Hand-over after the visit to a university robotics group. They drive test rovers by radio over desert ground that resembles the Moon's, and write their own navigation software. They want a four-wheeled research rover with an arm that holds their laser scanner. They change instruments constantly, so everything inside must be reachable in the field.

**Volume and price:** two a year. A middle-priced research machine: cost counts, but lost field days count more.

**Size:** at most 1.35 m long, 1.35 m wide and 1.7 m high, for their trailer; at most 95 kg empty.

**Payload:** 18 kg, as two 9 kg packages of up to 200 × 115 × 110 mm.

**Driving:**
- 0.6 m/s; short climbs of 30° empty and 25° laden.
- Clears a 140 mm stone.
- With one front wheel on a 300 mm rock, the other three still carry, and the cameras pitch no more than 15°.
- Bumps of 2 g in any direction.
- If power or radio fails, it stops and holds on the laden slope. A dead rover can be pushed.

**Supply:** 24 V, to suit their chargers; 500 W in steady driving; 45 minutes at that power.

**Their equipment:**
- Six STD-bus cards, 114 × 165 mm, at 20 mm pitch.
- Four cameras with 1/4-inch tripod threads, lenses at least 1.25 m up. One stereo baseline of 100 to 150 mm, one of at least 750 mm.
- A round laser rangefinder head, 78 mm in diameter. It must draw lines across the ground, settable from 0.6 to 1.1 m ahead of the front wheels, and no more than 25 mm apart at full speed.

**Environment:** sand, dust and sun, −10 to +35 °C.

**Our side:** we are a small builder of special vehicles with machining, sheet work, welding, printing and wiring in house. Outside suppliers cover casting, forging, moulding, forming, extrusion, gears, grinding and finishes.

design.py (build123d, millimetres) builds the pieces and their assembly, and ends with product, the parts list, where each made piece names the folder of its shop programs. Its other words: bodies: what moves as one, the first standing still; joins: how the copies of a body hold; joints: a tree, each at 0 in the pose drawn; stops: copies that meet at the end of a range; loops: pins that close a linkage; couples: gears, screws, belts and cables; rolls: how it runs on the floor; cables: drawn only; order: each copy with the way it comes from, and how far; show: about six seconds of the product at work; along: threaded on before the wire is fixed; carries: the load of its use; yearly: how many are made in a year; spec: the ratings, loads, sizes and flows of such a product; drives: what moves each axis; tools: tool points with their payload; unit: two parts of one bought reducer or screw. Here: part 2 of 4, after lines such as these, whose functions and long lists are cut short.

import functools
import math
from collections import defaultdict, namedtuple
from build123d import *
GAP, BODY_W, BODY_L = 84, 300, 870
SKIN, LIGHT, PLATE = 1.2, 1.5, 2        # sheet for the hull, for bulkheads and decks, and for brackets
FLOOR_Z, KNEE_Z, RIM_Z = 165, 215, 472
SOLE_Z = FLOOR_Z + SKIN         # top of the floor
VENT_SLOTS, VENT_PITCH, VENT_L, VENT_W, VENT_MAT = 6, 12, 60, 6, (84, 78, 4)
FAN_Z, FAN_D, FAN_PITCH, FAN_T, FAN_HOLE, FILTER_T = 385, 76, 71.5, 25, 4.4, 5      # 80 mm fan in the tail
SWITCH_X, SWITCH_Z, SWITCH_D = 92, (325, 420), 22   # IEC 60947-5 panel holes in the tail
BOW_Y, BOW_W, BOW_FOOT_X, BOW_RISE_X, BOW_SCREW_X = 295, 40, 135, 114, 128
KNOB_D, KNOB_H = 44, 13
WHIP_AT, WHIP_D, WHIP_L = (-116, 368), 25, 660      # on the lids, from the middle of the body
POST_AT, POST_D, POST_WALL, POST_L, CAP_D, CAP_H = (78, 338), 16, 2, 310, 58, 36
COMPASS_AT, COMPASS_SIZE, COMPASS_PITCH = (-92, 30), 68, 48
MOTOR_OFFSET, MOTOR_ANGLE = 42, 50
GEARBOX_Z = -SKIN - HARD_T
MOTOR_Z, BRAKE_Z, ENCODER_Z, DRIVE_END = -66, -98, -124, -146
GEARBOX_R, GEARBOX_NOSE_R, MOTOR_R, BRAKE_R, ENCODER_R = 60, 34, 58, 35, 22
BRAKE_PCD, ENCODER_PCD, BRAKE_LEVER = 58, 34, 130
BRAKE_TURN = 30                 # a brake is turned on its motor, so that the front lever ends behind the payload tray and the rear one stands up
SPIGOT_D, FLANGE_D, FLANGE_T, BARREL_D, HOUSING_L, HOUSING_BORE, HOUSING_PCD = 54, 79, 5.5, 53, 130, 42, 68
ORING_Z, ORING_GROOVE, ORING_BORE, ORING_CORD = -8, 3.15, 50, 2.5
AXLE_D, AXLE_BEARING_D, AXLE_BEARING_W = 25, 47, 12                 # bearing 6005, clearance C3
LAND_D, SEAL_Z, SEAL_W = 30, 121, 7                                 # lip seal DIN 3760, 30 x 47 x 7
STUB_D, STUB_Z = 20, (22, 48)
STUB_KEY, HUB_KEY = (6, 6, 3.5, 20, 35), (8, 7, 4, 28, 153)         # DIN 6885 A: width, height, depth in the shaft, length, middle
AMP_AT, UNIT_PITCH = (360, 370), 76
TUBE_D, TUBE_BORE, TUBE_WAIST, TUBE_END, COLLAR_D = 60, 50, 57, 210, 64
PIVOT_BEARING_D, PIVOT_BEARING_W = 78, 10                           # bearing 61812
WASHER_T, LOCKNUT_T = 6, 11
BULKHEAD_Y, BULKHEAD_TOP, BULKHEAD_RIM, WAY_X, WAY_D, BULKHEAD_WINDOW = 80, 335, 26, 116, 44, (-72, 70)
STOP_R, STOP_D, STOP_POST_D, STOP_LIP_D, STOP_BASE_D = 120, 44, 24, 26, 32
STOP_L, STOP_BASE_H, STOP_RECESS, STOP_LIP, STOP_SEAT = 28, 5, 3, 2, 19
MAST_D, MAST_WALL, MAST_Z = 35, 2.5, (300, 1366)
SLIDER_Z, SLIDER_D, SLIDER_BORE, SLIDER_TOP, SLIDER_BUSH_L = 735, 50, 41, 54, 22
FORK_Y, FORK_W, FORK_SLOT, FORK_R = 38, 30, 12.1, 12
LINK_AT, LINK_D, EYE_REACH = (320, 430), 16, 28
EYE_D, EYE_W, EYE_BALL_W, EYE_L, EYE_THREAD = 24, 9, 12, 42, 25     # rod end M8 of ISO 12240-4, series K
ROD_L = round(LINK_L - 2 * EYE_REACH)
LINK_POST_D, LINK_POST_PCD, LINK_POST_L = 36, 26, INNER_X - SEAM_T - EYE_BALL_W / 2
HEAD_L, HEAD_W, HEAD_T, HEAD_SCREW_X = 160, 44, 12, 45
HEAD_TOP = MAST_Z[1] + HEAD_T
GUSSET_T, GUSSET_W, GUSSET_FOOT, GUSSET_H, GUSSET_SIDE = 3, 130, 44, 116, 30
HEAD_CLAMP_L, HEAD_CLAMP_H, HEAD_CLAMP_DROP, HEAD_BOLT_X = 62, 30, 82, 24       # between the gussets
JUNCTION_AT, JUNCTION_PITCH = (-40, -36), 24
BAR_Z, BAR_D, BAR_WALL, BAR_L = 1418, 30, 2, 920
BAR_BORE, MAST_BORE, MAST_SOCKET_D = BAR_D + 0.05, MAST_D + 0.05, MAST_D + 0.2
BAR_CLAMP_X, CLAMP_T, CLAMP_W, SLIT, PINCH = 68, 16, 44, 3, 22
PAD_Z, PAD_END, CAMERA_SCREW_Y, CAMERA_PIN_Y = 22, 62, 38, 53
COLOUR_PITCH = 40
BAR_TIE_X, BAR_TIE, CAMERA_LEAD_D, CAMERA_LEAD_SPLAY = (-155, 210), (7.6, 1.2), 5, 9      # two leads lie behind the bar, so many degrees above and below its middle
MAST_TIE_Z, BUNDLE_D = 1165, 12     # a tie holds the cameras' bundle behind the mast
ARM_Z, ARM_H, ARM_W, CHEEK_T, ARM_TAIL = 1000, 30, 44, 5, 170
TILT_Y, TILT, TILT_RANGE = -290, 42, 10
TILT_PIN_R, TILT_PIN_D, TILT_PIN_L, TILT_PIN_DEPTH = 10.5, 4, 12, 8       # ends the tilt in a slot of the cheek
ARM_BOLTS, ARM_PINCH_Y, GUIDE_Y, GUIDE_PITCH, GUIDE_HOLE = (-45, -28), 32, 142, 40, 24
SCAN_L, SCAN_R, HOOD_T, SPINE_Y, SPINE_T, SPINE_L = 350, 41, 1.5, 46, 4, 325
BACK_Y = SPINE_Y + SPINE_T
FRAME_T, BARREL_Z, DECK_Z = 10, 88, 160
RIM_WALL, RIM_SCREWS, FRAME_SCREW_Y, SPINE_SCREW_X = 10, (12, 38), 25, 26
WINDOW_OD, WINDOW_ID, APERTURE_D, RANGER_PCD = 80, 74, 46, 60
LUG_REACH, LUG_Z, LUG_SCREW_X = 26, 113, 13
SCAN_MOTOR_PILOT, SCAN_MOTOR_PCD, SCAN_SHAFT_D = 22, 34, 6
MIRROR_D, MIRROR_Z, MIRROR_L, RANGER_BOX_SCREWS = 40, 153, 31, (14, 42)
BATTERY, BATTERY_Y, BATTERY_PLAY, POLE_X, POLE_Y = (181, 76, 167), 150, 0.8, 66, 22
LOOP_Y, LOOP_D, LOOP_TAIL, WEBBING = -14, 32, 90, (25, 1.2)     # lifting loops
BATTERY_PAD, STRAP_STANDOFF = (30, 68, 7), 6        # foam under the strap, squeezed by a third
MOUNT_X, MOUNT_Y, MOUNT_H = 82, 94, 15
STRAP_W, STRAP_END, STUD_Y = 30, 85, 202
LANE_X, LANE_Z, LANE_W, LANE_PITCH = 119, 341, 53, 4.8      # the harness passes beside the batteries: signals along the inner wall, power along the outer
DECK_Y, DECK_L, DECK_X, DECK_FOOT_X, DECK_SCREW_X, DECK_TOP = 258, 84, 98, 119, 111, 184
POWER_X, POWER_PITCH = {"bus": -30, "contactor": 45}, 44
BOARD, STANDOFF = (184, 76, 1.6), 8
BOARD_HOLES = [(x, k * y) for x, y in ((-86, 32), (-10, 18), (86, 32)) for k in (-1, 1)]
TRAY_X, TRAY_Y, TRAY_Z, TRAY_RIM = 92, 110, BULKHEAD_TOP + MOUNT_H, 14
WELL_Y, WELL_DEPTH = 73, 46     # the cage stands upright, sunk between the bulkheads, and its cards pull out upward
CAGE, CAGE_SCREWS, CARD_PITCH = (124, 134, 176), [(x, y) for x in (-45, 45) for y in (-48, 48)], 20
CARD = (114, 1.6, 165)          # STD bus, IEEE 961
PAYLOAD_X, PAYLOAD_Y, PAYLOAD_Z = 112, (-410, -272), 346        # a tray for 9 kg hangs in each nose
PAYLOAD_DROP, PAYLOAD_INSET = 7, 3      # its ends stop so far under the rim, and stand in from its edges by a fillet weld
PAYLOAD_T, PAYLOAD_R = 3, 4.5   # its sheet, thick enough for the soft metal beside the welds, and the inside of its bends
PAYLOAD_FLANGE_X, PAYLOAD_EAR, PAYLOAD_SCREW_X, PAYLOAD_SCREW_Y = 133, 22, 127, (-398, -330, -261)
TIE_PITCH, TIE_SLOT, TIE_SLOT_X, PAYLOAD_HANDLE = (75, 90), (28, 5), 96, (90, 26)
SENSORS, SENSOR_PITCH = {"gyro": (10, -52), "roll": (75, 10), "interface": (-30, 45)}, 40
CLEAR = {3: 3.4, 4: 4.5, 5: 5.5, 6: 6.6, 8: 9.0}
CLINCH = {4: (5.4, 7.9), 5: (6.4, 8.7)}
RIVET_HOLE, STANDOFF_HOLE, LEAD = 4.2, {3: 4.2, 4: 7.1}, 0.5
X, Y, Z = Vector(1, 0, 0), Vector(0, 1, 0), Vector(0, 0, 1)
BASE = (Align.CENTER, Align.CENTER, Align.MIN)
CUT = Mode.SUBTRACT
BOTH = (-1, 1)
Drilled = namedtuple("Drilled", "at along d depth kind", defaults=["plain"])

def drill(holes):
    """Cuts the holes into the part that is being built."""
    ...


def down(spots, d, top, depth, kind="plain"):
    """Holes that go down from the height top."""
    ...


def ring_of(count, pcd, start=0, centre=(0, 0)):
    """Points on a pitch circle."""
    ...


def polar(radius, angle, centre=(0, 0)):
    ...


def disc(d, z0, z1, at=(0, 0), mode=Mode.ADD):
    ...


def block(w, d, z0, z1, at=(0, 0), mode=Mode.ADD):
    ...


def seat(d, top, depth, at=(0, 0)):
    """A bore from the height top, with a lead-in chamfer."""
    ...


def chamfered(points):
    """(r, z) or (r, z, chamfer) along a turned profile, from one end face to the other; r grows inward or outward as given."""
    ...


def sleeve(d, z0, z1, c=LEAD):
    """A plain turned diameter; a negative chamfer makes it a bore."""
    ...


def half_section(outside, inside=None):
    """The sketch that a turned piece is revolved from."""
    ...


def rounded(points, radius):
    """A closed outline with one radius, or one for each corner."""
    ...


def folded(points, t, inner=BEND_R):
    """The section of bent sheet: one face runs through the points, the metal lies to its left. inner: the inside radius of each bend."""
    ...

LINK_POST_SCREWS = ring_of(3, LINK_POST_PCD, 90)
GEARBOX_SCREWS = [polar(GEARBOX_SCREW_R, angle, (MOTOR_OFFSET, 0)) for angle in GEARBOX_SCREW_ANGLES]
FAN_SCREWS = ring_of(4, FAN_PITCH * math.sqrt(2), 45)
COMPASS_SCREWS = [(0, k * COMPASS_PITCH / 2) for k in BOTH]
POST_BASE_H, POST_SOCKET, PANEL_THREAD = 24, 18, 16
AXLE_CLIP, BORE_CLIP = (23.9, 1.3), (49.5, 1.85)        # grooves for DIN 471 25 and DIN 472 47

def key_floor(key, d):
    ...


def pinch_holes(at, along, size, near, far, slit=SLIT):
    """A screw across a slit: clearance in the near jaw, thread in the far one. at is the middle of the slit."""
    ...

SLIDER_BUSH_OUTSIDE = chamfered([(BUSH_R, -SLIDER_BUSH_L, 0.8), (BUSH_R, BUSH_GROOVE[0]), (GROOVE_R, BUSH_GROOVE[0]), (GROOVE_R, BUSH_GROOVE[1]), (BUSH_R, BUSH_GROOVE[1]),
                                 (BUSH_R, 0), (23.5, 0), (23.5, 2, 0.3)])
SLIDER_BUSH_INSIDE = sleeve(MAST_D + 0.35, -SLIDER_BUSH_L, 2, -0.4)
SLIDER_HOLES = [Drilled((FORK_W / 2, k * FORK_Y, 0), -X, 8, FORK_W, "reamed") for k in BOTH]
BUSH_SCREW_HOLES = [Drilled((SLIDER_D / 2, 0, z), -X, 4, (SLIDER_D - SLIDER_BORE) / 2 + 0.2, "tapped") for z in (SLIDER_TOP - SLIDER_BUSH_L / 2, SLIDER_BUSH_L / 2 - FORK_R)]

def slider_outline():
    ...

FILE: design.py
def fork_slot(end):
    with BuildSketch() as slot:
        with Locations((0, end * (SLIDER_D / 2 + 20))):
            RectangleRounded(FORK_SLOT, 40, 3.5)
    return slot.sketch


def make_slider():
    with BuildPart() as slider:
        extrude(slider_outline(), FORK_R, both=True)
        disc(SLIDER_D, FORK_R, SLIDER_TOP)
        seat(SLIDER_BORE, SLIDER_TOP, SLIDER_TOP + FORK_R)
        for end in BOTH:
            extrude(fork_slot(end), FORK_R, both=True, mode=CUT)
        drill(SLIDER_HOLES + BUSH_SCREW_HOLES)
    return slider.part


def make_slider_bush():
    """A set screw stands in its groove, since frost takes the press away."""
    with BuildPart() as bush:
        revolve(half_section(SLIDER_BUSH_OUTSIDE, SLIDER_BUSH_INSIDE), Axis.Z)
    return bush.part


ROD_HOLES = [Drilled((0, 0, k * ROD_L / 2), -k * Z, 8, 20, "blind") for k in BOTH]


def make_link_rod():
    with BuildPart() as rod:
        Cylinder(LINK_D / 2, ROD_L)
        drill(ROD_HOLES)
    return rod.part


LINK_POST_FLANGE = 12
LINK_POST_OUTSIDE = chamfered([(LINK_POST_D / 2, 0, LEAD), (LINK_POST_D / 2, LINK_POST_FLANGE, 1), (9, LINK_POST_FLANGE), (9, LINK_POST_L, LEAD)])
LINK_POST_HOLES = [Drilled((0, 0, LINK_POST_L), -Z, 6, 14, "blind"), *(Drilled((x, y, 0), Z, 5, LINK_POST_FLANGE, "tapped") for x, y in LINK_POST_SCREWS)]


def make_link_post():
    with BuildPart() as post:
        revolve(half_section(LINK_POST_OUTSIDE), Axis.Z)
        drill(LINK_POST_HOLES)
    return post.part


HEAD_SPIGOT = (MAST_D - 2 * MAST_WALL - 0.4, 8)
BAR_CLAMP_SCREWS = [(j * BAR_CLAMP_X, k * 10) for j in BOTH for k in BOTH]
COLOUR_SCREWS = [(k * COLOUR_PITCH / 2, 0) for k in BOTH]
HEAD_HOLES = ([Drilled((x, y, 0), Z, CLEAR[5], HEAD_T) for x, y in BAR_CLAMP_SCREWS] + [Drilled((x, y, 0), Z, 3, HEAD_T, "tapped") for x, y in COLOUR_SCREWS])
HEAD_EDGE_HOLES = [Drilled((j * HEAD_SCREW_X, k * HEAD_W / 2, HEAD_T / 2), -k * Y, 5, 11, "blind") for j in BOTH for k in BOTH]


def head_outline():
    with BuildSketch() as outline:
        RectangleRounded(HEAD_L, HEAD_W, 3)
    return outline.sketch


def make_head_plate():
    with BuildPart() as plate:
        extrude(head_outline(), HEAD_T)
        disc(HEAD_SPIGOT[0], -HEAD_SPIGOT[1], 0)
        chamfer(plate.edges().sort_by(Axis.Z)[0], LEAD)
        drill(HEAD_HOLES + HEAD_EDGE_HOLES)
    return plate.part


HEAD_SLIT = 6
HEAD_CLAMP_HOLES = [Drilled((k * HEAD_BOLT_X, HEAD_W / 2, HEAD_CLAMP_H / 2), -Y, CLEAR[6], HEAD_W) for k in BOTH]


def head_clamp_outline():
    with BuildSketch() as outline:
        RectangleRounded(HEAD_CLAMP_L, HEAD_W, 2)
    return outline.sketch


def make_head_clamp():
    """One bolt through both gussets draws its slit shut on the mast."""
    with BuildPart() as clamp:
        extrude(head_clamp_outline(), HEAD_CLAMP_H)
        seat(MAST_BORE, HEAD_CLAMP_H, HEAD_CLAMP_H)
        block(HEAD_CLAMP_L, HEAD_SLIT, 0, HEAD_CLAMP_H, (HEAD_CLAMP_L / 2, 0), CUT)
        drill(HEAD_CLAMP_HOLES)
    return clamp.part


GUSSET_SCREWS = [(k * HEAD_SCREW_X, -HEAD_T / 2) for k in BOTH]
GUSSET_BOLTS = [(k * HEAD_BOLT_X, -HEAD_CLAMP_DROP) for k in BOTH]
JUNCTION_SCREWS = [(0, k * JUNCTION_PITCH / 2) for k in BOTH]


def make_front_gusset():
    with BuildPart() as gusset:
        half = [(GUSSET_FOOT / 2, -GUSSET_H), (GUSSET_W / 2, -GUSSET_SIDE), (GUSSET_W / 2, 0)]
        extrude(rounded(half + [(-x, y) for x, y in half[::-1]], [8, 20, 2, 2, 20, 8]), GUSSET_T, dir=Z)
        drill(down(GUSSET_SCREWS, CLEAR[5], GUSSET_T, GUSSET_T) + down(GUSSET_BOLTS, CLEAR[6], GUSSET_T, GUSSET_T))
    return gusset.part


def make_rear_gusset():
    """The same, with holes for the junction box."""
    with BuildPart() as gusset:
        add(make_front_gusset())
        drill(down([(JUNCTION_AT[0] + x, JUNCTION_AT[1] + y) for x, y in JUNCTION_SCREWS], CLEAR[4], GUSSET_T, GUSSET_T))
    return gusset.part


BAR_RISE = BAR_Z - HEAD_TOP
BAR_CLAMP_HOLES = (pinch_holes((0, PINCH, CLAMP_T / 2), X, 5, CLAMP_W / 2, CLAMP_W / 2)
                   + [Drilled((y, -BAR_RISE, CLAMP_T / 2), Y, 5, 11, "blind") for _, y in BAR_CLAMP_SCREWS[:2]])


def bar_clamp_outline():
    return rounded([(-CLAMP_W / 2, -BAR_RISE), (CLAMP_W / 2, -BAR_RISE), (CLAMP_W / 2, PINCH + 8), (-CLAMP_W / 2, PINCH + 8)], 3)


def make_bar_clamp():
    with BuildPart() as clamp:
        extrude(bar_clamp_outline(), CLAMP_T, dir=Z)
        seat(BAR_BORE, CLAMP_T, CLAMP_T)
        block(SLIT, CLAMP_W, 0, CLAMP_T, (0, CLAMP_W / 2), CUT)
        drill(BAR_CLAMP_HOLES)
    return clamp.part


def make_crossbar():
    with BuildPart() as bar:
        Cylinder(BAR_D / 2, BAR_L)
        Cylinder(BAR_D / 2 - BAR_WALL, BAR_L, mode=CUT)
    return bar.part


PAD_T, BRACKET_JAW = 7, 14
BRACKET_HOLES = (pinch_holes((0, -PINCH, CLAMP_T / 2), X, 5, BRACKET_JAW, BRACKET_JAW)
                 + [Drilled((CAMERA_SCREW_Y, PAD_Z, CLAMP_T / 2), -Y, CLEAR[6], PAD_T),      # for the 1/4-20 tripod screw of ISO 1222
                    Drilled((CAMERA_PIN_Y, PAD_Z, CLAMP_T / 2), -Y, 3, PAD_T, "reamed")])


def camera_bracket_outline():
    w, foot = CLAMP_W / 2 - 1, -PINCH - 8
    corners = [(-BRACKET_JAW, foot), (BRACKET_JAW, foot), (BRACKET_JAW, -16), (w, -7), (w, PAD_Z - PAD_T), (PAD_END, PAD_Z - PAD_T), (PAD_END, PAD_Z),
               (-w, PAD_Z), (-w, -7), (-BRACKET_JAW, -16)]
    return rounded(corners, [2, 2, 6, 8, 6, 2, 2, 4, 8, 6])


def make_camera_bracket():
    with BuildPart() as bracket:
        extrude(camera_bracket_outline(), CLAMP_T, dir=Z)
        seat(BAR_BORE, CLAMP_T, CLAMP_T)
        block(SLIT, CLAMP_W, 0, CLAMP_T, (0, -CLAMP_W / 2), CUT)
        drill(BRACKET_HOLES)
    return bracket.part


# ======================================================================== Scanner and its arm

ARM_SLIT, ARM_CLAMP_Y = 6, (-54, 42)
GUIDE_BOLTS = [k * GUIDE_PITCH / 2 for k in BOTH]
CHEEK_BOLTS = [*ARM_BOLTS, ARM_PINCH_Y, *(GUIDE_Y + y for y in GUIDE_BOLTS)]
ARM_CLAMP_HOLES = [Drilled((ARM_W / 2, y, ARM_H / 2), -X, CLEAR[6], ARM_W) for y in (*ARM_BOLTS, ARM_PINCH_Y)]
GUIDE_HOLES = [Drilled((ARM_W / 2, y, ARM_H / 2), -X, CLEAR[6], ARM_W) for y in GUIDE_BOLTS]
TILT_HOLE = 8.2


def make_arm_cheek():
    with BuildLine() as sweep_of_pin:
        CenterArc((TILT_Y, 0), TILT_PIN_R, -TILT_RANGE, 2 * TILT_RANGE)
    with BuildPart() as cheek:
        with BuildSketch() as outline:
            with Locations(((TILT_Y + ARM_TAIL) / 2, 0)):
                Rectangle(ARM_TAIL - TILT_Y, ARM_H)
            fillet(outline.vertices().group_by(Axis.X)[-1], 3)
            with Locations((TILT_Y, 0)):
                Circle(ARM_H / 2)
            SlotArc(sweep_of_pin.wire(), TILT_PIN_D + 0.3, mode=CUT)
        extrude(amount=CHEEK_T)
        drill(down([(y, 0) for y in CHEEK_BOLTS], CLEAR[6], CHEEK_T, CHEEK_T) + down([(TILT_Y, 0)], TILT_HOLE, CHEEK_T, CHEEK_T))
    return cheek.part


def arm_clamp_outline():
    return rounded([(-ARM_W / 2, ARM_CLAMP_Y[0]), (ARM_W / 2, ARM_CLAMP_Y[0]), (ARM_W / 2, ARM_CLAMP_Y[1]), (-ARM_W / 2, ARM_CLAMP_Y[1])], 2)


def make_arm_clamp():
    with BuildPart() as clamp:
        extrude(arm_clamp_outline(), ARM_H, dir=Z)
        seat(MAST_BORE, ARM_H, ARM_H)
        block(ARM_SLIT, 2 * MAST_D, 0, ARM_H, (0, MAST_D), CUT)
        drill(ARM_CLAMP_HOLES)
    return clamp.part


def guide_outline():
    with BuildSketch() as outline:
        RectangleRounded(ARM_W, 2 * (ARM_TAIL - GUIDE_Y), 2)
    return outline.sketch


def make_cable_guide():
    with BuildPart() as guide:
        extrude(guide_outline(), ARM_H)
        seat(GUIDE_HOLE, ARM_H, ARM_H)
        drill(GUIDE_HOLES)
    return guide.part


LUG_HOLES = down([(0, 0)], TILT_HOLE, ARM_W, ARM_W) + down([polar(TILT_PIN_R, -TILT)], TILT_PIN_D, ARM_W, TILT_PIN_DEPTH, "reamed")
LUG_FOOT_HOLES = [Drilled((-LUG_REACH, 0, ARM_W / 2 + k * LUG_SCREW_X), X, 5, 12, "blind") for k in BOTH]


def lug_outline():
    with BuildSketch() as outline:
        Circle(ARM_H / 2)
        with Locations((-LUG_REACH / 2, 0)):
            Rectangle(LUG_REACH, ARM_H)
        fillet(outline.vertices().group_by(Axis.X)[0], 1)
    return outline.sketch


def make_tilt_lug():
    with BuildPart() as lug:
        extrude(lug_outline(), ARM_W)
        drill(LUG_HOLES + LUG_FOOT_HOLES)
    return lug.part


FRAME_Z = (BARREL_Z + FRAME_T / 2, DECK_Z + FRAME_T / 2)
HOOD_SCREWS = [(FRAME_SCREW_Y, z) for z in FRAME_Z] + [(y, SCAN_L - FRAME_T / 2) for y in RIM_SCREWS]
SPINE_SCREWS = [(k * SPINE_SCREW_X, z) for z in FRAME_Z for k in BOTH]
RANGER_SCREWS = ring_of(3, RANGER_PCD, 90)
SCAN_MOTOR_SCREWS = ring_of(4, SCAN_MOTOR_PCD, 45)
WINDOW_SPIGOT = (WINDOW_ID - 0.3, 2)
FRAME_EDGE_HOLES = ([Drilled((k * SCAN_R, FRAME_SCREW_Y, FRAME_T / 2), -k * X, 4, 8, "blind") for k in BOTH]
                    + [Drilled((k * SPINE_SCREW_X, SPINE_Y, FRAME_T / 2), -Y, 4, 8, "blind") for k in BOTH])
BARREL_PLATE_HOLES = down(RANGER_SCREWS, CLEAR[4], FRAME_T + WINDOW_SPIGOT[1], FRAME_T + WINDOW_SPIGOT[1])
MOTOR_PLATE_HOLES = down(SCAN_MOTOR_SCREWS, CLEAR[4], FRAME_T + WINDOW_SPIGOT[1], FRAME_T + WINDOW_SPIGOT[1])
RIM_HOLES = [Drilled((k * SCAN_R, y, FRAME_T / 2), -k * X, 4, RIM_WALL, "tapped") for k in BOTH for y in RIM_SCREWS]


def round_nosed(radius, back):
    """The scanner's section: a half round in front, and straight flanks to y = back."""
    with BuildSketch() as outline:
        with BuildLine():
            ThreePointArc((-radius, 0), (0, -radius), (radius, 0))
            Polyline((radius, 0), (radius, back), (-radius, back), (-radius, 0))
        make_face()
    return outline.sketch


def make_scanner_hood():
    with BuildPart() as hood:
        extrude(round_nosed(SCAN_R + HOOD_T, BACK_Y), SCAN_L)
        extrude(round_nosed(SCAN_R, BACK_Y), SCAN_L, mode=CUT)
        block(4 * SCAN_R, 4 * SCAN_R, 0, DECK_Z, (0, 2 - 2 * SCAN_R), CUT)
        drill([Drilled((k * SCAN_R, y, z), k * X, CLEAR[4], HOOD_T) for y, z in HOOD_SCREWS for k in BOTH])
    return hood.part


def make_scanner_spine():
    with BuildPart() as spine:
        w = SCAN_R - 0.2
        extrude(rounded([(-w, 0), (w, 0), (w, SPINE_L), (-w, SPINE_L)], 2), SPINE_T, dir=Z)
        drill(down(SPINE_SCREWS + [(0, z) for z in RANGER_BOX_SCREWS], CLEAR[4], SPINE_T, SPINE_T))
        drill(down([(k * LUG_SCREW_X, LUG_Z) for k in BOTH], CLEAR[5], SPINE_T, SPINE_T))
    return spine.part


def scanner_frame(bore, holes):
    """A cross plate of the scanner, with a spigot for the window."""
    with BuildPart() as plate:
        extrude(round_nosed(SCAN_R, SPINE_Y), FRAME_T)
        disc(WINDOW_SPIGOT[0], FRAME_T, FRAME_T + WINDOW_SPIGOT[1])
        chamfer(plate.edges().sort_by(Axis.Z)[-1], LEAD)
        seat(bore, FRAME_T + WINDOW_SPIGOT[1], FRAME_T + WINDOW_SPIGOT[1])
        drill(holes + FRAME_EDGE_HOLES)
    return plate.part


def make_barrel_plate():
    return scanner_frame(APERTURE_D, BARREL_PLATE_HOLES)


def make_motor_plate():
    return scanner_frame(SCAN_MOTOR_PILOT, MOTOR_PLATE_HOLES)


def hood_rim_outline():
    with BuildSketch() as outline:
        add(round_nosed(SCAN_R, BACK_Y))
        add(round_nosed(SCAN_R - RIM_WALL, BACK_Y), mode=CUT)
    return outline.sketch


def make_hood_rim():
    with BuildPart() as rim:
        extrude(hood_rim_outline(), FRAME_T)
        drill(RIM_HOLES)
    return rim.part


MIRROR_SCREW_Z, EAR_D, EAR_T = -6, 16, 8
BALANCE_AT, BALANCE_D, BALANCE_L = (26.5, -5.8), 12, 40
BALANCE_SPOTS = [(k * BALANCE_AT[0], BALANCE_AT[1]) for k in BOTH]
EAR_HOLES = down(BALANCE_SPOTS, CLEAR[5], 0, EAR_T)
MIRROR_HOLES = [Drilled((0, 0, 0), -Z, SCAN_SHAFT_D, 18, "reamed"), Drilled((0, MIRROR_D / 2, MIRROR_SCREW_Z), -Y, 6, MIRROR_D / 2 - 0.5, "tapped")]
MIRROR_FACE = Plane((0, 0, -MIRROR_L), x_dir=X, z_dir=(0, -1, -1))
BALANCE_HOLES = down([(0, 0)], 5, 0, 10, "blind")
MIRROR_T, RANGER_NOSE, EMITTER = 2, 6, (5.5, 6)             # the emitter's barrel stands in the baffle
BAFFLE_D, BAFFLE_WALL, BAFFLE_FOOT, BAFFLE_GAP = (9, 8), 1, 13, 1       # toward the ranger and toward the window, for a beam of 3
BEAM_Z = MIRROR_Z - MIRROR_L - MIRROR_T * math.sqrt(2)
BAFFLE_DROP = BEAM_Z - BARREL_Z - RANGER_NOSE - BAFFLE_GAP


def ear_outline():
    with BuildSketch() as outline:
        Circle(MIRROR_D / 2)
        with Locations((0, BALANCE_AT[1])):
            SlotCenterToCenter(2 * BALANCE_AT[0], EAR_D)
        fillet([v for v in outline.vertices() if abs(Vector(v).length - MIRROR_D / 2) < 0.01 and abs(v.Y) > 0.1], 6)
    return outline.sketch


def make_mirror_holder():
    """Two steel weights hang from its ears, one on each side of the beam. With the steel screw in the long side they balance mitre and baffle in force and in couple."""
    with BuildPart() as holder:
        disc(MIRROR_D, -MIRROR_L - MIRROR_D, 0)
        split(bisect_by=MIRROR_FACE, keep=Keep.BOTTOM)
        extrude(ear_outline(), EAR_T, dir=-Z)
        drill(MIRROR_HOLES + EAR_HOLES)
    return holder.part


def make_beam_baffle():
    """A black elbow on the middle of the mirror; its origin is where the axis meets the silvered face. The beam runs inside it from the ranger's
    emitter to the window, so that what the window throws back stays out of the receiving lens, which lies round the emitter."""
    with BuildPart() as baffle:
        face, past = Plane((0, 0, 0), x_dir=X, z_dir=MIRROR_FACE.z_dir), BAFFLE_D[0]
        with BuildSketch(face):
            Ellipse(BAFFLE_FOOT / 2, BAFFLE_FOOT / math.sqrt(2))
        extrude(amount=BAFFLE_WALL)
        for inset, mode in ((0, Mode.ADD), (2 * BAFFLE_WALL, CUT)):
            disc(BAFFLE_D[0] - inset, -BAFFLE_DROP, past, mode=mode)
            with Locations(Plane((0, 0, 0), z_dir=-Y)):
                disc(BAFFLE_D[1] - inset, -past, WINDOW_ID / 2, mode=mode)
        split(bisect_by=face, keep=Keep.TOP)
        disc(WINDOW_ID - 2 * BAFFLE_GAP, -BAFFLE_DROP, past, mode=Mode.INTERSECT)
    return baffle.part


def make_balance_weight():
    """The rotor is trimmed to ISO 21940 G6.3 by spot-drilling."""
    with BuildPart() as weight:
        disc(BALANCE_D, -BALANCE_L, 0)
        drill(BALANCE_HOLES)
    return weight.part


# ======================================================================== Equipment carriers

BATTERY_Z = SOLE_Z + SKIN
BATTERY_IN, BATTERY_OUT = BATTERY_Y - BATTERY[1] / 2, BATTERY_Y + BATTERY[1] / 2
TRAY_LIP, FOOT_END, STRAP_H = 22, STUD_Y + 12, BULKHEAD_TOP - LIGHT + STRAP_STANDOFF - BATTERY_Z
MOUNTS = [(j * MOUNT_X, k * MOUNT_Y) for j in BOTH for k in BOTH]


def make_battery_tray():
    with BuildPart() as tray:
        half, back = BATTERY[0] / 2 + BATTERY_PLAY + SKIN, BATTERY_IN - BATTERY_PLAY - SKIN
        section = folded([(-half, TRAY_LIP), (-half, 0), (half, 0), (half, TRAY_LIP)], SKIN)
        extrude(Plane.XZ.offset(-BATTERY_IN - 8) * section, FOOT_END - BATTERY_IN - 8, dir=Y)
        extrude(Plane.YZ * folded([(back, TRAY_LIP), (back, 0), (BATTERY_Y, 0)], SKIN), half - 10, both=True)
        drill(down([(0, STUD_Y)], 5, SKIN, SKIN))
    return tray.part


def make_battery_strap():
    with BuildPart() as strap:
        section = folded([(STRAP_END, STRAP_H), (BATTERY_OUT + BATTERY_PLAY, STRAP_H), (BATTERY_OUT + BATTERY_PLAY, 0), (FOOT_END, 0)], PLATE)
        extrude(Plane.YZ * section, STRAP_W / 2, both=True)
        drill(down([(0, MOUNT_Y)], CLEAR[4], STRAP_H + PLATE, PLATE) + down([(0, STUD_Y)], CLEAR[5], PLATE, PLATE))
    return strap.part


DECK_H = DECK_TOP - SOLE_Z


def deck(spots, d):
    """A hat section on the floor."""
    with BuildPart() as sheet:
        half = [(DECK_X, DECK_H - LIGHT), (DECK_X, 0), (DECK_FOOT_X, 0)]
        extrude(Plane.XZ * folded([(-x, z) for x, z in half[::-1]] + half, LIGHT), DECK_L / 2, both=True)
        drill(down([(k * DECK_SCREW_X, 0) for k in BOTH], CLINCH[4][0], LIGHT, LIGHT) + down(spots, d, DECK_H, LIGHT))
    return sheet.part


POWER_SCREWS = [(0, k * POWER_PITCH / 2) for k in BOTH]
SENSOR_SCREWS = [(0, k * SENSOR_PITCH / 2) for k in BOTH]


def make_power_deck():
    return deck([(x, y) for x in POWER_X.values() for _, y in POWER_SCREWS], CLEAR[4])


def make_board_deck():
    return deck(BOARD_HOLES, STANDOFF_HOLE[3])


def electronics_tray(half, spots, floor=0):
    """half: its section from the middle outward."""
    with BuildPart() as sheet:
        extrude(Plane.YZ * folded([(-y, z) for y, z in half[::-1]] + half, LIGHT), TRAY_X, both=True)
        for k in BOTH:      # the battery straps lift out through these
            block(STRAP_W + 4, 2 * (TRAY_Y - STRAP_END + 2), 0, TRAY_RIM, (0, k * TRAY_Y), CUT)
        drill(down(MOUNTS, CLEAR[4], LIGHT, LIGHT) + down(spots, CLEAR[4], floor + LIGHT, LIGHT))
    return sheet.part


def make_cage_tray():
    return electronics_tray([(WELL_Y, -WELL_DEPTH), (WELL_Y, 0), (TRAY_Y, 0)], CAGE_SCREWS, -WELL_DEPTH)


def make_sensor_tray():
    return electronics_tray([(TRAY_Y, 0), (TRAY_Y, TRAY_RIM)], [(x + u, y + v) for x, y in SENSORS.values() for u, v in SENSOR_SCREWS])


PAYLOAD_MID, PAYLOAD_L, PAYLOAD_H = sum(PAYLOAD_Y) / 2, PAYLOAD_Y[1] - PAYLOAD_Y[0], RIM_Z - PAYLOAD_Z
PAYLOAD_SCREWS = [(k * PAYLOAD_SCREW_X, y) for k in BOTH for y in PAYLOAD_SCREW_Y]
TIE_DOWNS = [(j * TIE_PITCH[0], PAYLOAD_MID + k * TIE_PITCH[1] / 2) for j in (-1, 0, 1) for k in BOTH]


def make_payload_tray():
    """Hangs from the rims; an ear of each leg reaches past the lid's bow, so that the load lies between the screws. The load is bolted to six
    M5 nuts in the floor, or strapped through the slots."""
    with BuildPart() as tray:
        half = [(PAYLOAD_X, 0), (PAYLOAD_X, PAYLOAD_H), (PAYLOAD_FLANGE_X, PAYLOAD_H)]
        extrude(Plane.XZ.offset(-PAYLOAD_Y[0]) * folded([(-x, z) for x, z in half[::-1]] + half, PAYLOAD_T, PAYLOAD_R), PAYLOAD_L + PAYLOAD_EAR, dir=Y)
        with BuildSketch(Plane.YZ):
            with Locations((-BOW_Y, PAYLOAD_H - PAYLOAD_DROP)):
                RectangleRounded(BOW_W + 6, BOW_W, 4, align=(Align.CENTER, Align.MIN))
            with Locations((PAYLOAD_Y[1], PAYLOAD_H - PAYLOAD_EAR)):
                RectangleRounded(2 * PAYLOAD_EAR, PAYLOAD_H, 4, align=(Align.MIN, Align.MAX))
        extrude(amount=BODY_W / 2, both=True, mode=CUT)
        with BuildSketch():
            with Locations(*[(k * TIE_SLOT_X, PAYLOAD_MID) for k in BOTH]):
                SlotOverall(*TIE_SLOT, rotation=90)
        extrude(amount=PAYLOAD_T, mode=CUT)
        drill(down(TIE_DOWNS, CLINCH[5][0], PAYLOAD_T, PAYLOAD_T) + down(PAYLOAD_SCREWS, CLEAR[4], PAYLOAD_H + PAYLOAD_T, PAYLOAD_T))
    return tray.part


def make_payload_end():
    """Welded to the tray's floor and both legs, which it braces to a box. The slot is a handle."""
    with BuildPart() as end:
        half, top = PAYLOAD_X - PAYLOAD_T, PAYLOAD_H - PAYLOAD_DROP
        with BuildSketch():
            add(rounded([(-half, PAYLOAD_T), (half, PAYLOAD_T), (half, top), (-half, top)], [PAYLOAD_R, PAYLOAD_R, 1, 1]))
            with Locations((0, top - PAYLOAD_HANDLE[1])):
                SlotOverall(*PAYLOAD_HANDLE, mode=CUT)
        extrude(amount=PAYLOAD_T)
    return end.part


def make_body_board():
    """Logic fuse, master relay, stop latch, radio-loss watchdog, a switch for the contactor and one for the brakes, and the junction of a body's signals."""
    with BuildPart() as board:
        block(BOARD[0], BOARD[1], 0, BOARD[2])
        drill(down(BOARD_HOLES, 3.2, BOARD[2], BOARD[2]))
    return board.part


# ======================================================================== Bought: fasteners, bearings and seals

CAP_HEAD = {3: (5.5, 2.5), 4: (7, 3), 5: (8.5, 4), 6: (10, 5), 8: (13, 6)}                      # ISO 4762: head, key
BUTTON_HEAD = {3: (5.7, 1.65, 2), 4: (7.6, 2.2, 2.5), 5: (9.5, 2.75, 3), 6: (10.5, 3.3, 4)}     # ISO 7380: head, height, key
LOCK_NUT = {4: (7, 3.2, 5), 5: (8, 4.7, 6.2), 6: (10, 5.2, 7), 8: (13, 6.8, 9.2), 16: (24, 14.8, 19.6)}         # ISO 10511: flats, hexagon, height
THIN_NUT = {8: (13, 4), 16: (24, 8)}                                                            # ISO 4035
WASHER = {6: (6.4, 12, 1.6), 8: (8.4, 16, 1.6)}                                                 # ISO 7089
LARGE_WASHER_T = 1.2                                                                            # ISO 7093, M5


def hexagon(flats, z0):
    with BuildSketch(Plane.XY.offset(z0)) as outline:
        RegularPolygon(flats / 2, 6, major_radius=False)
    return outline.sketch


def make_cap_screw(d, length):
    with BuildPart() as screw:
        disc(CAP_HEAD[d][0], 0, d)
        disc(d, -length, 0)
        extrude(hexagon(CAP_HEAD[d][1], d / 2), d, mode=CUT)
    return screw.part


def make_button_screw(d, length):
    head, height, key = BUTTON_HEAD[d]
    with BuildPart() as screw:
        revolve(half_section([(d / 2, -length), (d / 2, 0), (head / 2, 0), (head / 2, 0.15 * height), (0.42 * head, 0.5 * height), (0.62 * key, height)]), Axis.Z)
        extrude(hexagon(key, 0.4 * height), height, mode=CUT)
    return screw.part


def make_tapping_screw():
    """Pan head, 2.9 x 6.5."""
    with BuildPart() as screw:
        revolve(half_section([(0.3, -6.5), (1.45, -4.2), (1.45, 0), (2.75, 0), (2.75, 1.4), (1.8, 2.4)]), Axis.Z)
    return screw.part


def make_set_screw(d, length):
    with BuildPart() as screw:
        disc(d, -length, 0)
        extrude(hexagon(d / 2, -2), 2, mode=CUT)
    return screw.part


def make_shoulder_screw(length):
    """ISO 7379, shoulder 8, thread M6 x 11."""
    with BuildPart() as screw:
        revolve(half_section([(3, -length - 11), (3, -length), (3.98, -length), (3.98, 0), (6.5, 0), (6.5, 5.5)]), Axis.Z)
        extrude(hexagon(4, 2.5), 3, mode=CUT)
    return screw.part


def make_camera_screw():
    """1/4-20 UNC x 1/2."""
    with BuildPart() as screw:
        disc(9.5, 0, 6.35)
        disc(6.35, -12.7, 0)
        extrude(hexagon(4.76, 3), 4, mode=CUT)
    return screw.part


def make_lock_nut(d):
    flats, hexagon_h, height = LOCK_NUT[d]
    with BuildPart() as nut:
        extrude(hexagon(flats, 0), hexagon_h)
        disc(0.9 * flats, hexagon_h, height)
        disc(d, 0, height, mode=CUT)
    return nut.part


def make_thin_nut(d):
    with BuildPart() as nut:
        extrude(hexagon(THIN_NUT[d][0], 0), THIN_NUT[d][1])
        disc(d, 0, THIN_NUT[d][1], mode=CUT)
    return nut.part


def plain_ring(bore, outside, height, c=0):
    with BuildPart() as ring:
        if c:
            revolve(half_section(sleeve(outside, 0, height, c), sleeve(bore, 0, height, -c)), Axis.Z)
        else:
            disc(outside, 0, height)
            disc(bore, 0, height, mode=CUT)
    return ring.part


def make_washer(d):
    return plain_ring(*WASHER[d])


def make_clinch_nut(d):
    with BuildPart() as nut:
        disc(CLINCH[d][0], -0.9, 0)
        disc(CLINCH[d][1], 0, 2)
        disc(d, -0.9, 2, mode=CUT)
    return nut.part


def make_large_washer():
    return plain_ring(5.3, 15, LARGE_WASHER_T)


def make_standoff():
    return plain_ring(3, STANDOFF_HOLE[3], STANDOFF)


def make_strap_standoff():
    return plain_ring(4, STANDOFF_HOLE[4], STRAP_STANDOFF)


def make_pin(d, length):
    with BuildPart() as pin:
        disc(d, 0, length)
    return pin.part


def make_rivet():
    grip = 2 * SKIN
    with BuildPart() as rivet:
        revolve(half_section([(1, -grip - 2.3), (2.8, -grip - 1.3), (3.5, -grip), (2, -grip), (2, 0), (3.5, 0), (2.8, 1.3), (1, 2.3)]), Axis.Z)
    return rivet.part


def make_key(key):
    """Stands on the floor of its keyway, along z."""
    with BuildPart() as bar:
        with BuildSketch(Plane.YZ):
            SlotOverall(key[3] - 0.2, key[0], rotation=90)
        extrude(amount=key[1])
    return bar.part


def make_axle_bearing_inner():
    return plain_ring(AXLE_D, 32, AXLE_BEARING_W, 0.3)


def make_axle_bearing_outer():
    return plain_ring(32.1, AXLE_BEARING_D, AXLE_BEARING_W, 0.3)


def make_pivot_bearing_inner():
    return plain_ring(TUBE_D, 67, PIVOT_BEARING_W, 0.3)


def make_pivot_bearing_outer():
    return plain_ring(67.1, PIVOT_BEARING_D, PIVOT_BEARING_W, 0.3)


def circlip(bore, outside, t):
    with BuildPart() as clip:
        add(plain_ring(bore, outside, t))
        block(outside, 4, 0, t, (outside / 2, 0), CUT)
    return clip.part


def make_axle_circlip():
    return circlip(AXLE_CLIP[0], 30, 1.2)

def make_housing_circlip():
    return circlip(41, BORE_CLIP[0], 1.75)


def make_lip_seal():
    with BuildPart() as seal:
        r = AXLE_BEARING_D / 2 + 0.1
        revolve(half_section([(r, 0), (r, SEAL_W)], [(r - 2, 0), (r - 2, SEAL_W - 2), (17.5, SEAL_W - 2), (16.5, 1), (LAND_D / 2 - 0.2, 2), (16, SEAL_W)]), Axis.Z)
    return seal.part


def make_o_ring():
    with BuildPart() as ring:
        Torus((ORING_BORE + ORING_CORD) / 2, ORING_CORD / 2)
    return ring.part


def make_pivot_locknut():
    """KMK 12, M60 x 2: it is run up until the bearings have no play, and locked there."""
    with BuildPart() as nut:
        add(plain_ring(TUBE_D, 80, LOCKNUT_T))
        with PolarLocations(40, 4):
            Box(6, 7, LOCKNUT_T, align=BASE, mode=CUT)
    return nut.part


def make_stop_buffer():
    return plain_ring(STOP_POST_D - 0.5, STOP_D, STOP_L - STOP_LIP - STOP_BASE_H)


def make_battery_pad():
    with BuildPart() as pad:
        block(*BATTERY_PAD[:2], -BATTERY_PAD[2], 0)
    return pad.part


def make_lifting_loop():
    """Its tail sticks to the end of a battery, x = 0; the finger loop stands over the battery's top, z = 0."""
    with BuildPart() as loop:
        width, t = WEBBING
        with BuildSketch(Plane.XZ):
            with Locations((t - LOOP_D / 2, LOOP_D / 2 + 1)):
                Circle(LOOP_D / 2)
                Circle(LOOP_D / 2 - t, mode=CUT)
            with Locations((0, -LOOP_TAIL)):
                Rectangle(t, LOOP_TAIL + LOOP_D / 2 + 1, align=(Align.MIN, Align.MIN))
        extrude(amount=width / 2, both=True)
    return loop.part


def make_vent_filter():
    with BuildPart() as mat:
        block(*VENT_MAT[:2], 0, VENT_MAT[2])
    return mat.part


def make_cable_clip():
    with BuildPart() as clip:
        block(LANE_W + 3, 14, 0, 11)
        block(LANE_W, 14, 1.5, 10, mode=CUT)
    return clip.part


def cable_tie(tube, lead, angles):
    """Round a tube along z, and the leads that lie toward +x."""
    width, t = BAR_TIE

    def loop(over):
        with BuildSketch() as outline:
            Circle(tube / 2 + over)
            with Locations(*[polar((tube + lead) / 2, angle) for angle in angles]):
                Circle(lead / 2 + 0.2 + over)
            make_hull(outline.edges())
        return outline.sketch

    with BuildPart() as tie:
        extrude(loop(t), width / 2, both=True)
        block(8, 6, -width / 2 - 1, width / 2 + 1, (0, -tube / 2 - 3.5))
        extrude(loop(0), width, both=True, mode=CUT)
    return tie.part


def make_cable_tie():
    return cable_tie(BAR_D, CAMERA_LEAD_D, [k * CAMERA_LEAD_SPLAY for k in BOTH])


def make_mast_tie():
    return cable_tie(MAST_D, BUNDLE_D, [0])


def make_grommet():
    """Sits on a bulkhead between z = 0 and LIGHT."""
    with BuildPart() as grommet:
        r = WAY_D / 2
        revolve(half_section([(r + 1.5, -2), (r + 1.5, 0), (r, 0), (r, LIGHT), (r + 1.5, LIGHT), (r + 1.5, LIGHT + 2)], [(r - 3, -2), (r - 3, LIGHT + 2)]), Axis.Z)
    return grommet.part


def make_rod_end():
    """The eye turns about x; the M8 shank points to -z."""
    with BuildPart() as end:
        Cylinder(EYE_D / 2, EYE_W, rotation=(0, 90, 0))
        Cylinder(5.2, EYE_BALL_W - 0.1, rotation=(0, 90, 0))
        disc(8, -EYE_L, 0)
        Cylinder(4.02, EYE_BALL_W, rotation=(0, 90, 0), mode=CUT)
    return end.part


def make_eye_bolt():
    with BuildPart() as bolt:
        disc(6, -14, 0)
        disc(17, 0, 6)
        with Locations(Plane((0, 0, 17), z_dir=Y)):
            Torus(11, 2.5)
    return bolt.part


def make_lid_knob():
    with BuildPart() as knob:
        revolve(half_section([(2.5, -10), (2.5, 0), (12, 0), (14, 3), (KNOB_D / 2, 4), (KNOB_D / 2, KNOB_H - 3), (KNOB_D / 2 - 4, KNOB_H)]), Axis.Z)
        with PolarLocations(KNOB_D / 2 + 2, 8):
            Cylinder(4, KNOB_H, align=BASE, mode=CUT)
    return knob.part


def make_bar_plug():
    with BuildPart() as plug:
        revolve(half_section(chamfered([(BAR_D / 2 - BAR_WALL + 0.02, -12, 1), (BAR_D / 2 - BAR_WALL + 0.02, 0), (BAR_D / 2, 0), (BAR_D / 2, 4, 1.5)])), Axis.Z)
    return plug.part


def make_rubber_mount():
    with BuildPart() as mount:
        disc(15, 0, MOUNT_H)
        disc(4, -6, 0)
        disc(4, MOUNT_H - 6, MOUNT_H, mode=CUT)
    return mount.part


# ======================================================================== Bought: drives, drawn in a drive's frame

MOTOR_AT = (MOTOR_OFFSET, 0)
GEAR_Z, GEAR_D, PINION_D, MOTOR_SHAFT_D = (-36, -22), 60, 22, 8
SHAFT_FLAT = 3.5                # from the motor's axis; it drives the brake's hub
BRAKE_SCREWS, ENCODER_SCREWS = ring_of(3, BRAKE_PCD, 60, MOTOR_AT), ring_of(2, ENCODER_PCD, 90, MOTOR_AT)
PLUG_H, LEVER_SWITCH = 8, (12, 24)
DRIVE_PLUGS = {"motor": (MOTOR_OFFSET + MOTOR_R + PLUG_H, 0, -82), "brake": (MOTOR_OFFSET + BRAKE_R + LEVER_SWITCH[0] / 2 + PLUG_H, 0, -114),
               "encoder": (MOTOR_OFFSET + ENCODER_R + PLUG_H, 0, -136)}


def taps(spots, d, top, depth):
    """Tapped holes of a bought unit; they go down from top, or up if depth is negative."""
    return [Drilled((x, y, top), -Z * math.copysign(1, depth), d, abs(depth), "tapped") for x, y in spots]


def drive_plug(name, width):
    x, _, z = DRIVE_PLUGS[name]
    block(PLUG_H + 3, width, z - 6, z + 6, (x - (PLUG_H + 3) / 2, 0))


def pear(small, large):
    """Round the gearhead's output and its input."""
    angle = math.degrees(math.acos((small - large) / MOTOR_OFFSET))
    with BuildSketch() as outline:
        with BuildLine():
            ThreePointArc(polar(small, angle), (-small, 0), polar(small, -angle))
            ThreePointArc(polar(large, angle, MOTOR_AT), (MOTOR_OFFSET + large, 0), polar(large, -angle, MOTOR_AT))
            for k in BOTH:
                Line(polar(small, k * angle), polar(large, k * angle, MOTOR_AT))
        make_face()
    return outline.sketch


GEARBOX_TAPS = taps(GEARBOX_SCREWS, 6, GEARBOX_Z, 14)
MOTOR_TAPS = taps(ring_of(6, BRAKE_PCD, BRAKE_TURN, MOTOR_AT), 4, BRAKE_Z, -8)
BRAKE_TAPS = taps(ENCODER_SCREWS, 3, ENCODER_Z, -7)


def make_gearhead_case():
    with BuildPart() as case:
        extrude(Pos(0, 0, MOTOR_Z) * pear(GEARBOX_NOSE_R, GEARBOX_R), GEARBOX_Z - MOTOR_Z, dir=Z)
        disc(HOUSING_BORE - 0.04, GEARBOX_Z, GEARBOX_Z + 6)
        chamfer(case.edges().sort_by(Axis.Z)[-1], 1)
        extrude(Pos(0, 0, MOTOR_Z + 5) * pear(GEARBOX_NOSE_R - 3, GEARBOX_R - 20), GEARBOX_Z - MOTOR_Z - 14, dir=Z, mode=CUT)
        disc(STUB_D + 0.04, MOTOR_Z + 2, 0, mode=CUT)
        disc(MOTOR_SHAFT_D + 0.1, MOTOR_Z, MOTOR_Z + 6, MOTOR_AT, CUT)
        drill(GEARBOX_TAPS)
    return case.part


def make_gearhead_output():
    with BuildPart() as shaft:
        disc(STUB_D - 0.02, MOTOR_Z + 2.2, STUB_Z[0] - 1)
        disc(GEAR_D, GEAR_Z[0], GEAR_Z[1])
        disc(STUB_D + 6, GEAR_Z[1], GEARBOX_Z - 9.2)
        block(STUB_KEY[1], STUB_KEY[0] - 0.02, -2, STUB_Z[0] - 3, (key_floor(STUB_KEY, STUB_D) + STUB_KEY[1] / 2, 0))
    return shaft.part


def make_motor_stator():
    with BuildPart() as case:
        disc(2 * MOTOR_R, BRAKE_Z, MOTOR_Z, MOTOR_AT)
        chamfer(case.edges().sort_by(Axis.Z)[0], 4)
        drive_plug("motor", 26)
        disc(2 * MOTOR_R - 12, -85, -79, MOTOR_AT, CUT)
        disc(MOTOR_SHAFT_D + 0.06, BRAKE_Z, MOTOR_Z, MOTOR_AT, CUT)
        drill(MOTOR_TAPS)
    return case.part


def make_motor_armature():
    """The ironless disc with its shaft and pinion."""
    with BuildPart() as rotor:
        disc(MOTOR_SHAFT_D, DRIVE_END + 4, GEAR_Z[0], MOTOR_AT)
        disc(2 * MOTOR_R - 15, -83.5, -80.5, MOTOR_AT)
        disc(16, -84.8, -79.2, MOTOR_AT)
        disc(PINION_D, GEAR_Z[0], GEAR_Z[1], MOTOR_AT)
        block(2, MOTOR_SHAFT_D, DRIVE_END, BRAKE_Z - 3, (MOTOR_OFFSET + SHAFT_FLAT + 1, 0), CUT)
    return rotor.part


def make_brake_body():
    """With a lever that latches the brake open, so that a dead rover can be pushed. The switch under the lever then holds both stop chains open."""
    with BuildPart() as body:
        disc(2 * BRAKE_R, ENCODER_Z, BRAKE_Z, MOTOR_AT)
        block(BRAKE_LEVER, 12, BRAKE_Z - 7, BRAKE_Z - 4, (MOTOR_OFFSET + BRAKE_LEVER / 2, 0))
        block(LEVER_SWITCH[0], LEVER_SWITCH[1], ENCODER_Z + 2, BRAKE_Z - 7, (MOTOR_OFFSET + BRAKE_R, 0))
        drive_plug("brake", 18)
        disc(48, BRAKE_Z - 9, BRAKE_Z - 3, MOTOR_AT, CUT)
        disc(MOTOR_SHAFT_D + 2, ENCODER_Z, BRAKE_Z, MOTOR_AT, CUT)
        drill(down(BRAKE_SCREWS, CLEAR[4], BRAKE_Z, BRAKE_Z - ENCODER_Z) + BRAKE_TAPS)
    return body.part


def make_brake_disc():
    with BuildPart() as rotor:
        disc(46, BRAKE_Z - 8.8, BRAKE_Z - 3.2, MOTOR_AT)
        disc(MOTOR_SHAFT_D + 0.04, ENCODER_Z, BRAKE_Z, MOTOR_AT, CUT)
        block(2, MOTOR_SHAFT_D, BRAKE_Z - 8.8, BRAKE_Z - 3.2, (MOTOR_OFFSET + SHAFT_FLAT + 1.02, 0))
    return rotor.part


def make_encoder_case():
    with BuildPart() as case:
        disc(2 * ENCODER_R, DRIVE_END, ENCODER_Z, MOTOR_AT)
        drive_plug("encoder", 16)
        disc(28, DRIVE_END + 3, ENCODER_Z - 3, MOTOR_AT, CUT)
        disc(MOTOR_SHAFT_D + 1, DRIVE_END + 3, ENCODER_Z, MOTOR_AT, CUT)
        drill(down(ENCODER_SCREWS, CLEAR[3], ENCODER_Z, ENCODER_Z - DRIVE_END))
    return case.part


def make_encoder_disc():
    with BuildPart() as rotor:
        disc(14, DRIVE_END + 6, ENCODER_Z - 3.3, MOTOR_AT)
        disc(26, DRIVE_END + 6, DRIVE_END + 7, MOTOR_AT)
        disc(MOTOR_SHAFT_D + 0.04, DRIVE_END, ENCODER_Z, MOTOR_AT, CUT)
    return rotor.part


# ======================================================================== Bought: electrics. Each stands on z = 0

UNIT_TAPS = taps([(0, k * UNIT_PITCH / 2) for k in BOTH], 4, 0, -8)
POWER_TAPS, SENSOR_TAPS = taps(POWER_SCREWS, 4, 0, -8), taps(SENSOR_SCREWS, 4, 0, -8)
UNIT, UNIT_PLUG, AMP, AMP_PLUG = (64, 96, 30), 25, (76, 100, 25), 30
POWER_H, POST_PITCH, POLE_H = {"contactor": 52, "bus": 30}, 22, 8
BUS_POSTS = {"minus": (-30, -26), "minus tie": (-10, -26), "front": (10, -26), "switched": (30, -26), "board": (-30, 0), "tie": (0, 0), "charge": (30, 0),
             "plus": (-30, 26), "rear": (0, 26), "feed": (30, 26)}
SENSOR_H = {"gyro": 48, "roll": 30, "interface": 26}


def housing(w, d, h, holes, r=3):
    """A plain case with its holes."""
    with BuildPart() as case:
        with BuildSketch():
            RectangleRounded(w, d, r)
        extrude(amount=h)
        drill(holes)
    return case.part


POLES = {"plus": (-POLE_X, POLE_Y), "minus": (POLE_X, POLE_Y)}
POLE_TAPS, TERMINAL_D, TERMINAL_STUD = taps(POLES.values(), 5, BATTERY[2] + POLE_H, 9), 20, 7


def make_battery():
    with BuildPart() as battery:
        block(*BATTERY[:2], 0, BATTERY[2])
        fillet(battery.edges(), 3)
        for at in POLES.values():
            disc(14, BATTERY[2], BATTERY[2] + POLE_H, at)
        drill(POLE_TAPS)
    return battery.part


def make_terminal(height):
    """Screws onto a battery's pole, z = 0, and covers it."""
    with BuildPart() as terminal:
        disc(TERMINAL_D, 0.5 - POLE_H, height)
        chamfer(terminal.edges().sort_by(Axis.Z)[-1], 2)
        disc(15, -POLE_H, 0, mode=CUT)
        disc(5, -TERMINAL_STUD, 0)
    return terminal.part


def make_servo_amplifier():
    """Supply, motor and command plugs lie along the +x edge."""
    with BuildPart() as amp:
        add(housing(*AMP, UNIT_TAPS))
        for y in (-AMP_PLUG, 0, AMP_PLUG):
            block(PLUG_H, 20, 6, 19, (AMP[0] / 2 + PLUG_H / 2, y))
    return amp.part


def make_wall_unit():
    """The finned case that converters and radios come in, with its three plugs."""
    with BuildPart() as unit:
        add(housing(*UNIT, UNIT_TAPS))
        for x in (-24, -16, 16, 24):
            block(4, UNIT[1], UNIT[2] - 8, UNIT[2], (x, 0), CUT)
        for k in (-1, 0, 1):
            block(16, 12, UNIT[2], UNIT[2] + PLUG_H, (0, k * UNIT_PLUG))
    return unit.part


def make_pitch_inclinometer():
    with BuildPart() as sensor:
        add(housing(24, UNIT[1] - 4, 9, UNIT_TAPS, 8))
        disc(52, 0, UNIT[2])
        block(12, 10, UNIT[2], UNIT[2] + PLUG_H)
    return sensor.part


def power_unit(name, w, posts):
    with BuildPart() as unit:
        add(housing(w, 74, POWER_H[name], POWER_TAPS))
        for post in posts:
            disc(11, POWER_H[name], POWER_H[name] + POLE_H, post)
    return unit.part


def make_contactor():
    return power_unit("contactor", 46, [(0, -POST_PITCH), (0, POST_PITCH), (0, 0)])


def make_bus_block():
    return power_unit("bus", 84, BUS_POSTS.values())


def make_rate_gyro():
    with BuildPart() as gyro:
        add(housing(56, 56, 10, SENSOR_TAPS))
        disc(50, 10, SENSOR_H["gyro"])
        block(12, 10, SENSOR_H["gyro"], SENSOR_H["gyro"] + PLUG_H)
    return gyro.part


def make_roll_inclinometer():
    with BuildPart() as sensor:
        add(housing(30, 56, SENSOR_H["roll"], SENSOR_TAPS))
        block(12, 10, SENSOR_H["roll"], SENSOR_H["roll"] + PLUG_H)
    return sensor.part


INTERFACE_PLUGS = {"compass": (-36, 0), "gyro": (-12, 0), "roll": (12, 0), "cage": (36, 0)}


def make_sensor_interface():
    with BuildPart() as box:
        add(housing(100, 60, SENSOR_H["interface"], SENSOR_TAPS))
        for at in INTERFACE_PLUGS.values():
            block(14, 10, SENSOR_H["interface"], SENSOR_H["interface"] + PLUG_H, at)
    return box.part


CAGE_TAPS = taps(CAGE_SCREWS, 4, 0, -5)
CARD_Y = [(k - 2.5) * CARD_PITCH for k in range(6)]
CARD_Z, CAGE_PLUGS = CAGE[2] - CARD[2], [(10, 60), (30, 60)]
CARD_PLUGS, CARD_PLUG_L = [(-29, 11), (29, 21)], 32         # right-angle plugs on a card's upper edge: x and height


def make_card_cage():
    """Open at the top, with card guides on two sides, the backplane's sockets below and its power plugs at -x."""
    with BuildPart() as cage:
        block(*CAGE[:2], 0, CAGE[2])
        block(CARD[0] - 4, CAGE[1] - 12, CARD_Z + 8, CAGE[2], mode=CUT)
        block(CAGE[0] - 40, CAGE[1], 60, CAGE[2] - 20, mode=CUT)
        for y in CARD_Y:
            block(CARD[0], CARD[1] - 0.02, CARD_Z, CAGE[2], (0, y), CUT)
        for y, z in CAGE_PLUGS:
            block(PLUG_H, 16, z - 4, z + 4, (-CAGE[0] / 2 - PLUG_H / 2, y))
        drill(CAGE_TAPS)
    return cage.part


def make_bus_card():
    """Its edge connector is z = 0."""
    with BuildPart() as card:
        block(*CARD[:2], 0, CARD[2])
        for x, height in CARD_PLUGS:
            block(CARD_PLUG_L, 11, CARD[2] - PLUG_H, CARD[2] + height, (x, 4.7))
        for x, z, size in ((-22, 120, 30), (23, 120, 22), (0, 70, 36), (-27, 30, 16), (27, 30, 16)):
            block(size, 4, z - size / 2, z + size / 2, (x, 2))
    return card.part


def make_fan():
    """Its frame has plain through holes."""
    with BuildPart() as fan:
        add(housing(80, 80, FAN_T, down(FAN_SCREWS, FAN_HOLE, FAN_T, FAN_T), 4))
        disc(FAN_D, 0, FAN_T, mode=CUT)
        disc(32, 2, FAN_T)
        block(10, 6, FAN_T, FAN_T + PLUG_H)
        with Locations((0, 0, FAN_T - 1.5)):
            Box(FAN_D + 2, 4, 3)
            Box(4, FAN_D + 2, 3)
        with Locations((0, 0, 11)), PolarLocations(25, 7):
            Box(22, 18, 1.2, rotation=(40, 0, 0))
    return fan.part


def make_fan_filter():
    with BuildPart() as guard:
        add(housing(84, 84, FILTER_T, down(FAN_SCREWS, CLEAR[4], FILTER_T, FILTER_T), 5))
        for k in range(-4, 5):
            block(2 * math.sqrt(36 ** 2 - (7 * k) ** 2) - 4, 4, 0, FILTER_T, (0, 7 * k), CUT)
    return guard.part


SWITCH_DEPTH = 46


def panel_unit(front):
    """A 22 mm panel device: its threaded neck and contact block lie below z = 0."""
    with BuildPart() as unit:
        neck = [(10, -SWITCH_DEPTH), (10, -PANEL_THREAD), (SWITCH_D / 2, -PANEL_THREAD), (SWITCH_D / 2, 0), (15, 0)]
        revolve(half_section(neck + front), Axis.Z)
    return unit.part


def make_stop_button():
    return panel_unit([(15, 8), (9, 8), (9, 16), (20, 16), (20, 23), (14, 28)])


def make_key_switch():
    with BuildPart() as switch:
        add(panel_unit([(15, 6), (12, 10)]))
        block(2.5, 20, 10, 30)
    return switch.part


def make_start_button():
    return panel_unit([(15, 8), (11, 8), (11, 6)])


ISOLATOR, ISOLATOR_NECK, ISOLATOR_POSTS = (48, 40, 42), 12, {"battery": -18, "plus": -6, "tie": 6, "pivot": 18}


def make_isolator():
    """Its case lies behind the panel, under z = 0; neck and key stand through."""
    with BuildPart() as switch:
        block(*ISOLATOR[:2], -ISOLATOR[2], 0)
        fillet(switch.edges().filter_by(Axis.Z), 5)
        disc(SWITCH_D, 0, ISOLATOR_NECK)
        block(5, 20, ISOLATOR_NECK, ISOLATOR_NECK + 20)
        for x in ISOLATOR_POSTS.values():
            disc(10, -ISOLATOR[2] - PLUG_H, -ISOLATOR[2], (x, 0))
    return switch.part


def make_charge_socket():
    return panel_unit([(15, 3), (12, 3), (12, 14)])


def make_panel_nut():
    with BuildPart() as nut:
        extrude(hexagon(27, 0), 6)
        disc(SWITCH_D, 0, 6, mode=CUT)
    return nut.part


def lid_fitting(above):
    """Stands on the lid with an M16 x 1.5 neck through it."""
    with BuildPart() as fitting:
        revolve(half_section([(8, -PANEL_THREAD), (8, 0), *above]), Axis.Z)
    return fitting.part


def make_whip_antenna():
    r = WHIP_D / 2
    return lid_fitting([(17, 0), (17, 5), (r + 1.5, 8), (r + 1.5, 45), (r, 48), (r - 1, WHIP_L - 6), (r - 5, WHIP_L)])


def make_video_socket():
    return lid_fitting([(11, 0), (11, 22), (13, 22), (13, 32), (11, 34)])


ELBOW_Z, ELBOW_REACH = 14, 34


def make_lid_socket():
    """A bulkhead socket with its right-angle plug, which points to -y."""
    with BuildPart() as socket:
        add(lid_fitting([(13, 0), (13, 23), (10, 26)]))
        with Locations(Plane((0, 0, ELBOW_Z), z_dir=-Y)):
            Cylinder(9, ELBOW_REACH, align=BASE)
    return socket.part


def make_video_antenna():
    with BuildPart() as head:
        r = CAP_D / 2
        revolve(half_section([(14, 0), (r - 4, 10), (r, 16), (r, CAP_H - 4), (r - 4, CAP_H)]), Axis.Z)
        disc(POST_D + 0.1, 0, 12, mode=CUT)
        disc(7, 12, 22, mode=CUT)
    return head.part


COMPASS_TAPS = taps(COMPASS_SCREWS, 4, 0, -8)


def make_compass():
    with BuildPart() as compass:
        add(housing(COMPASS_SIZE, COMPASS_SIZE, COMPASS_SIZE - 8, COMPASS_TAPS, 4))
        with BuildSketch(Plane.XY.offset(COMPASS_SIZE - 8)):
            RectangleRounded(COMPASS_SIZE + 3, COMPASS_SIZE + 3, 5)
        extrude(amount=8)
        disc(16, -PANEL_THREAD, 0)
    return compass.part


# ======================================================================== Bought: on the mast

CAMERA_AXIS, CAMERA_BODY, CAMERA_PLUG = 15, (-42, 66), 112
CAMERA_TAPS = taps([(0, CAMERA_SCREW_Y)], 6.35, 0, -7)
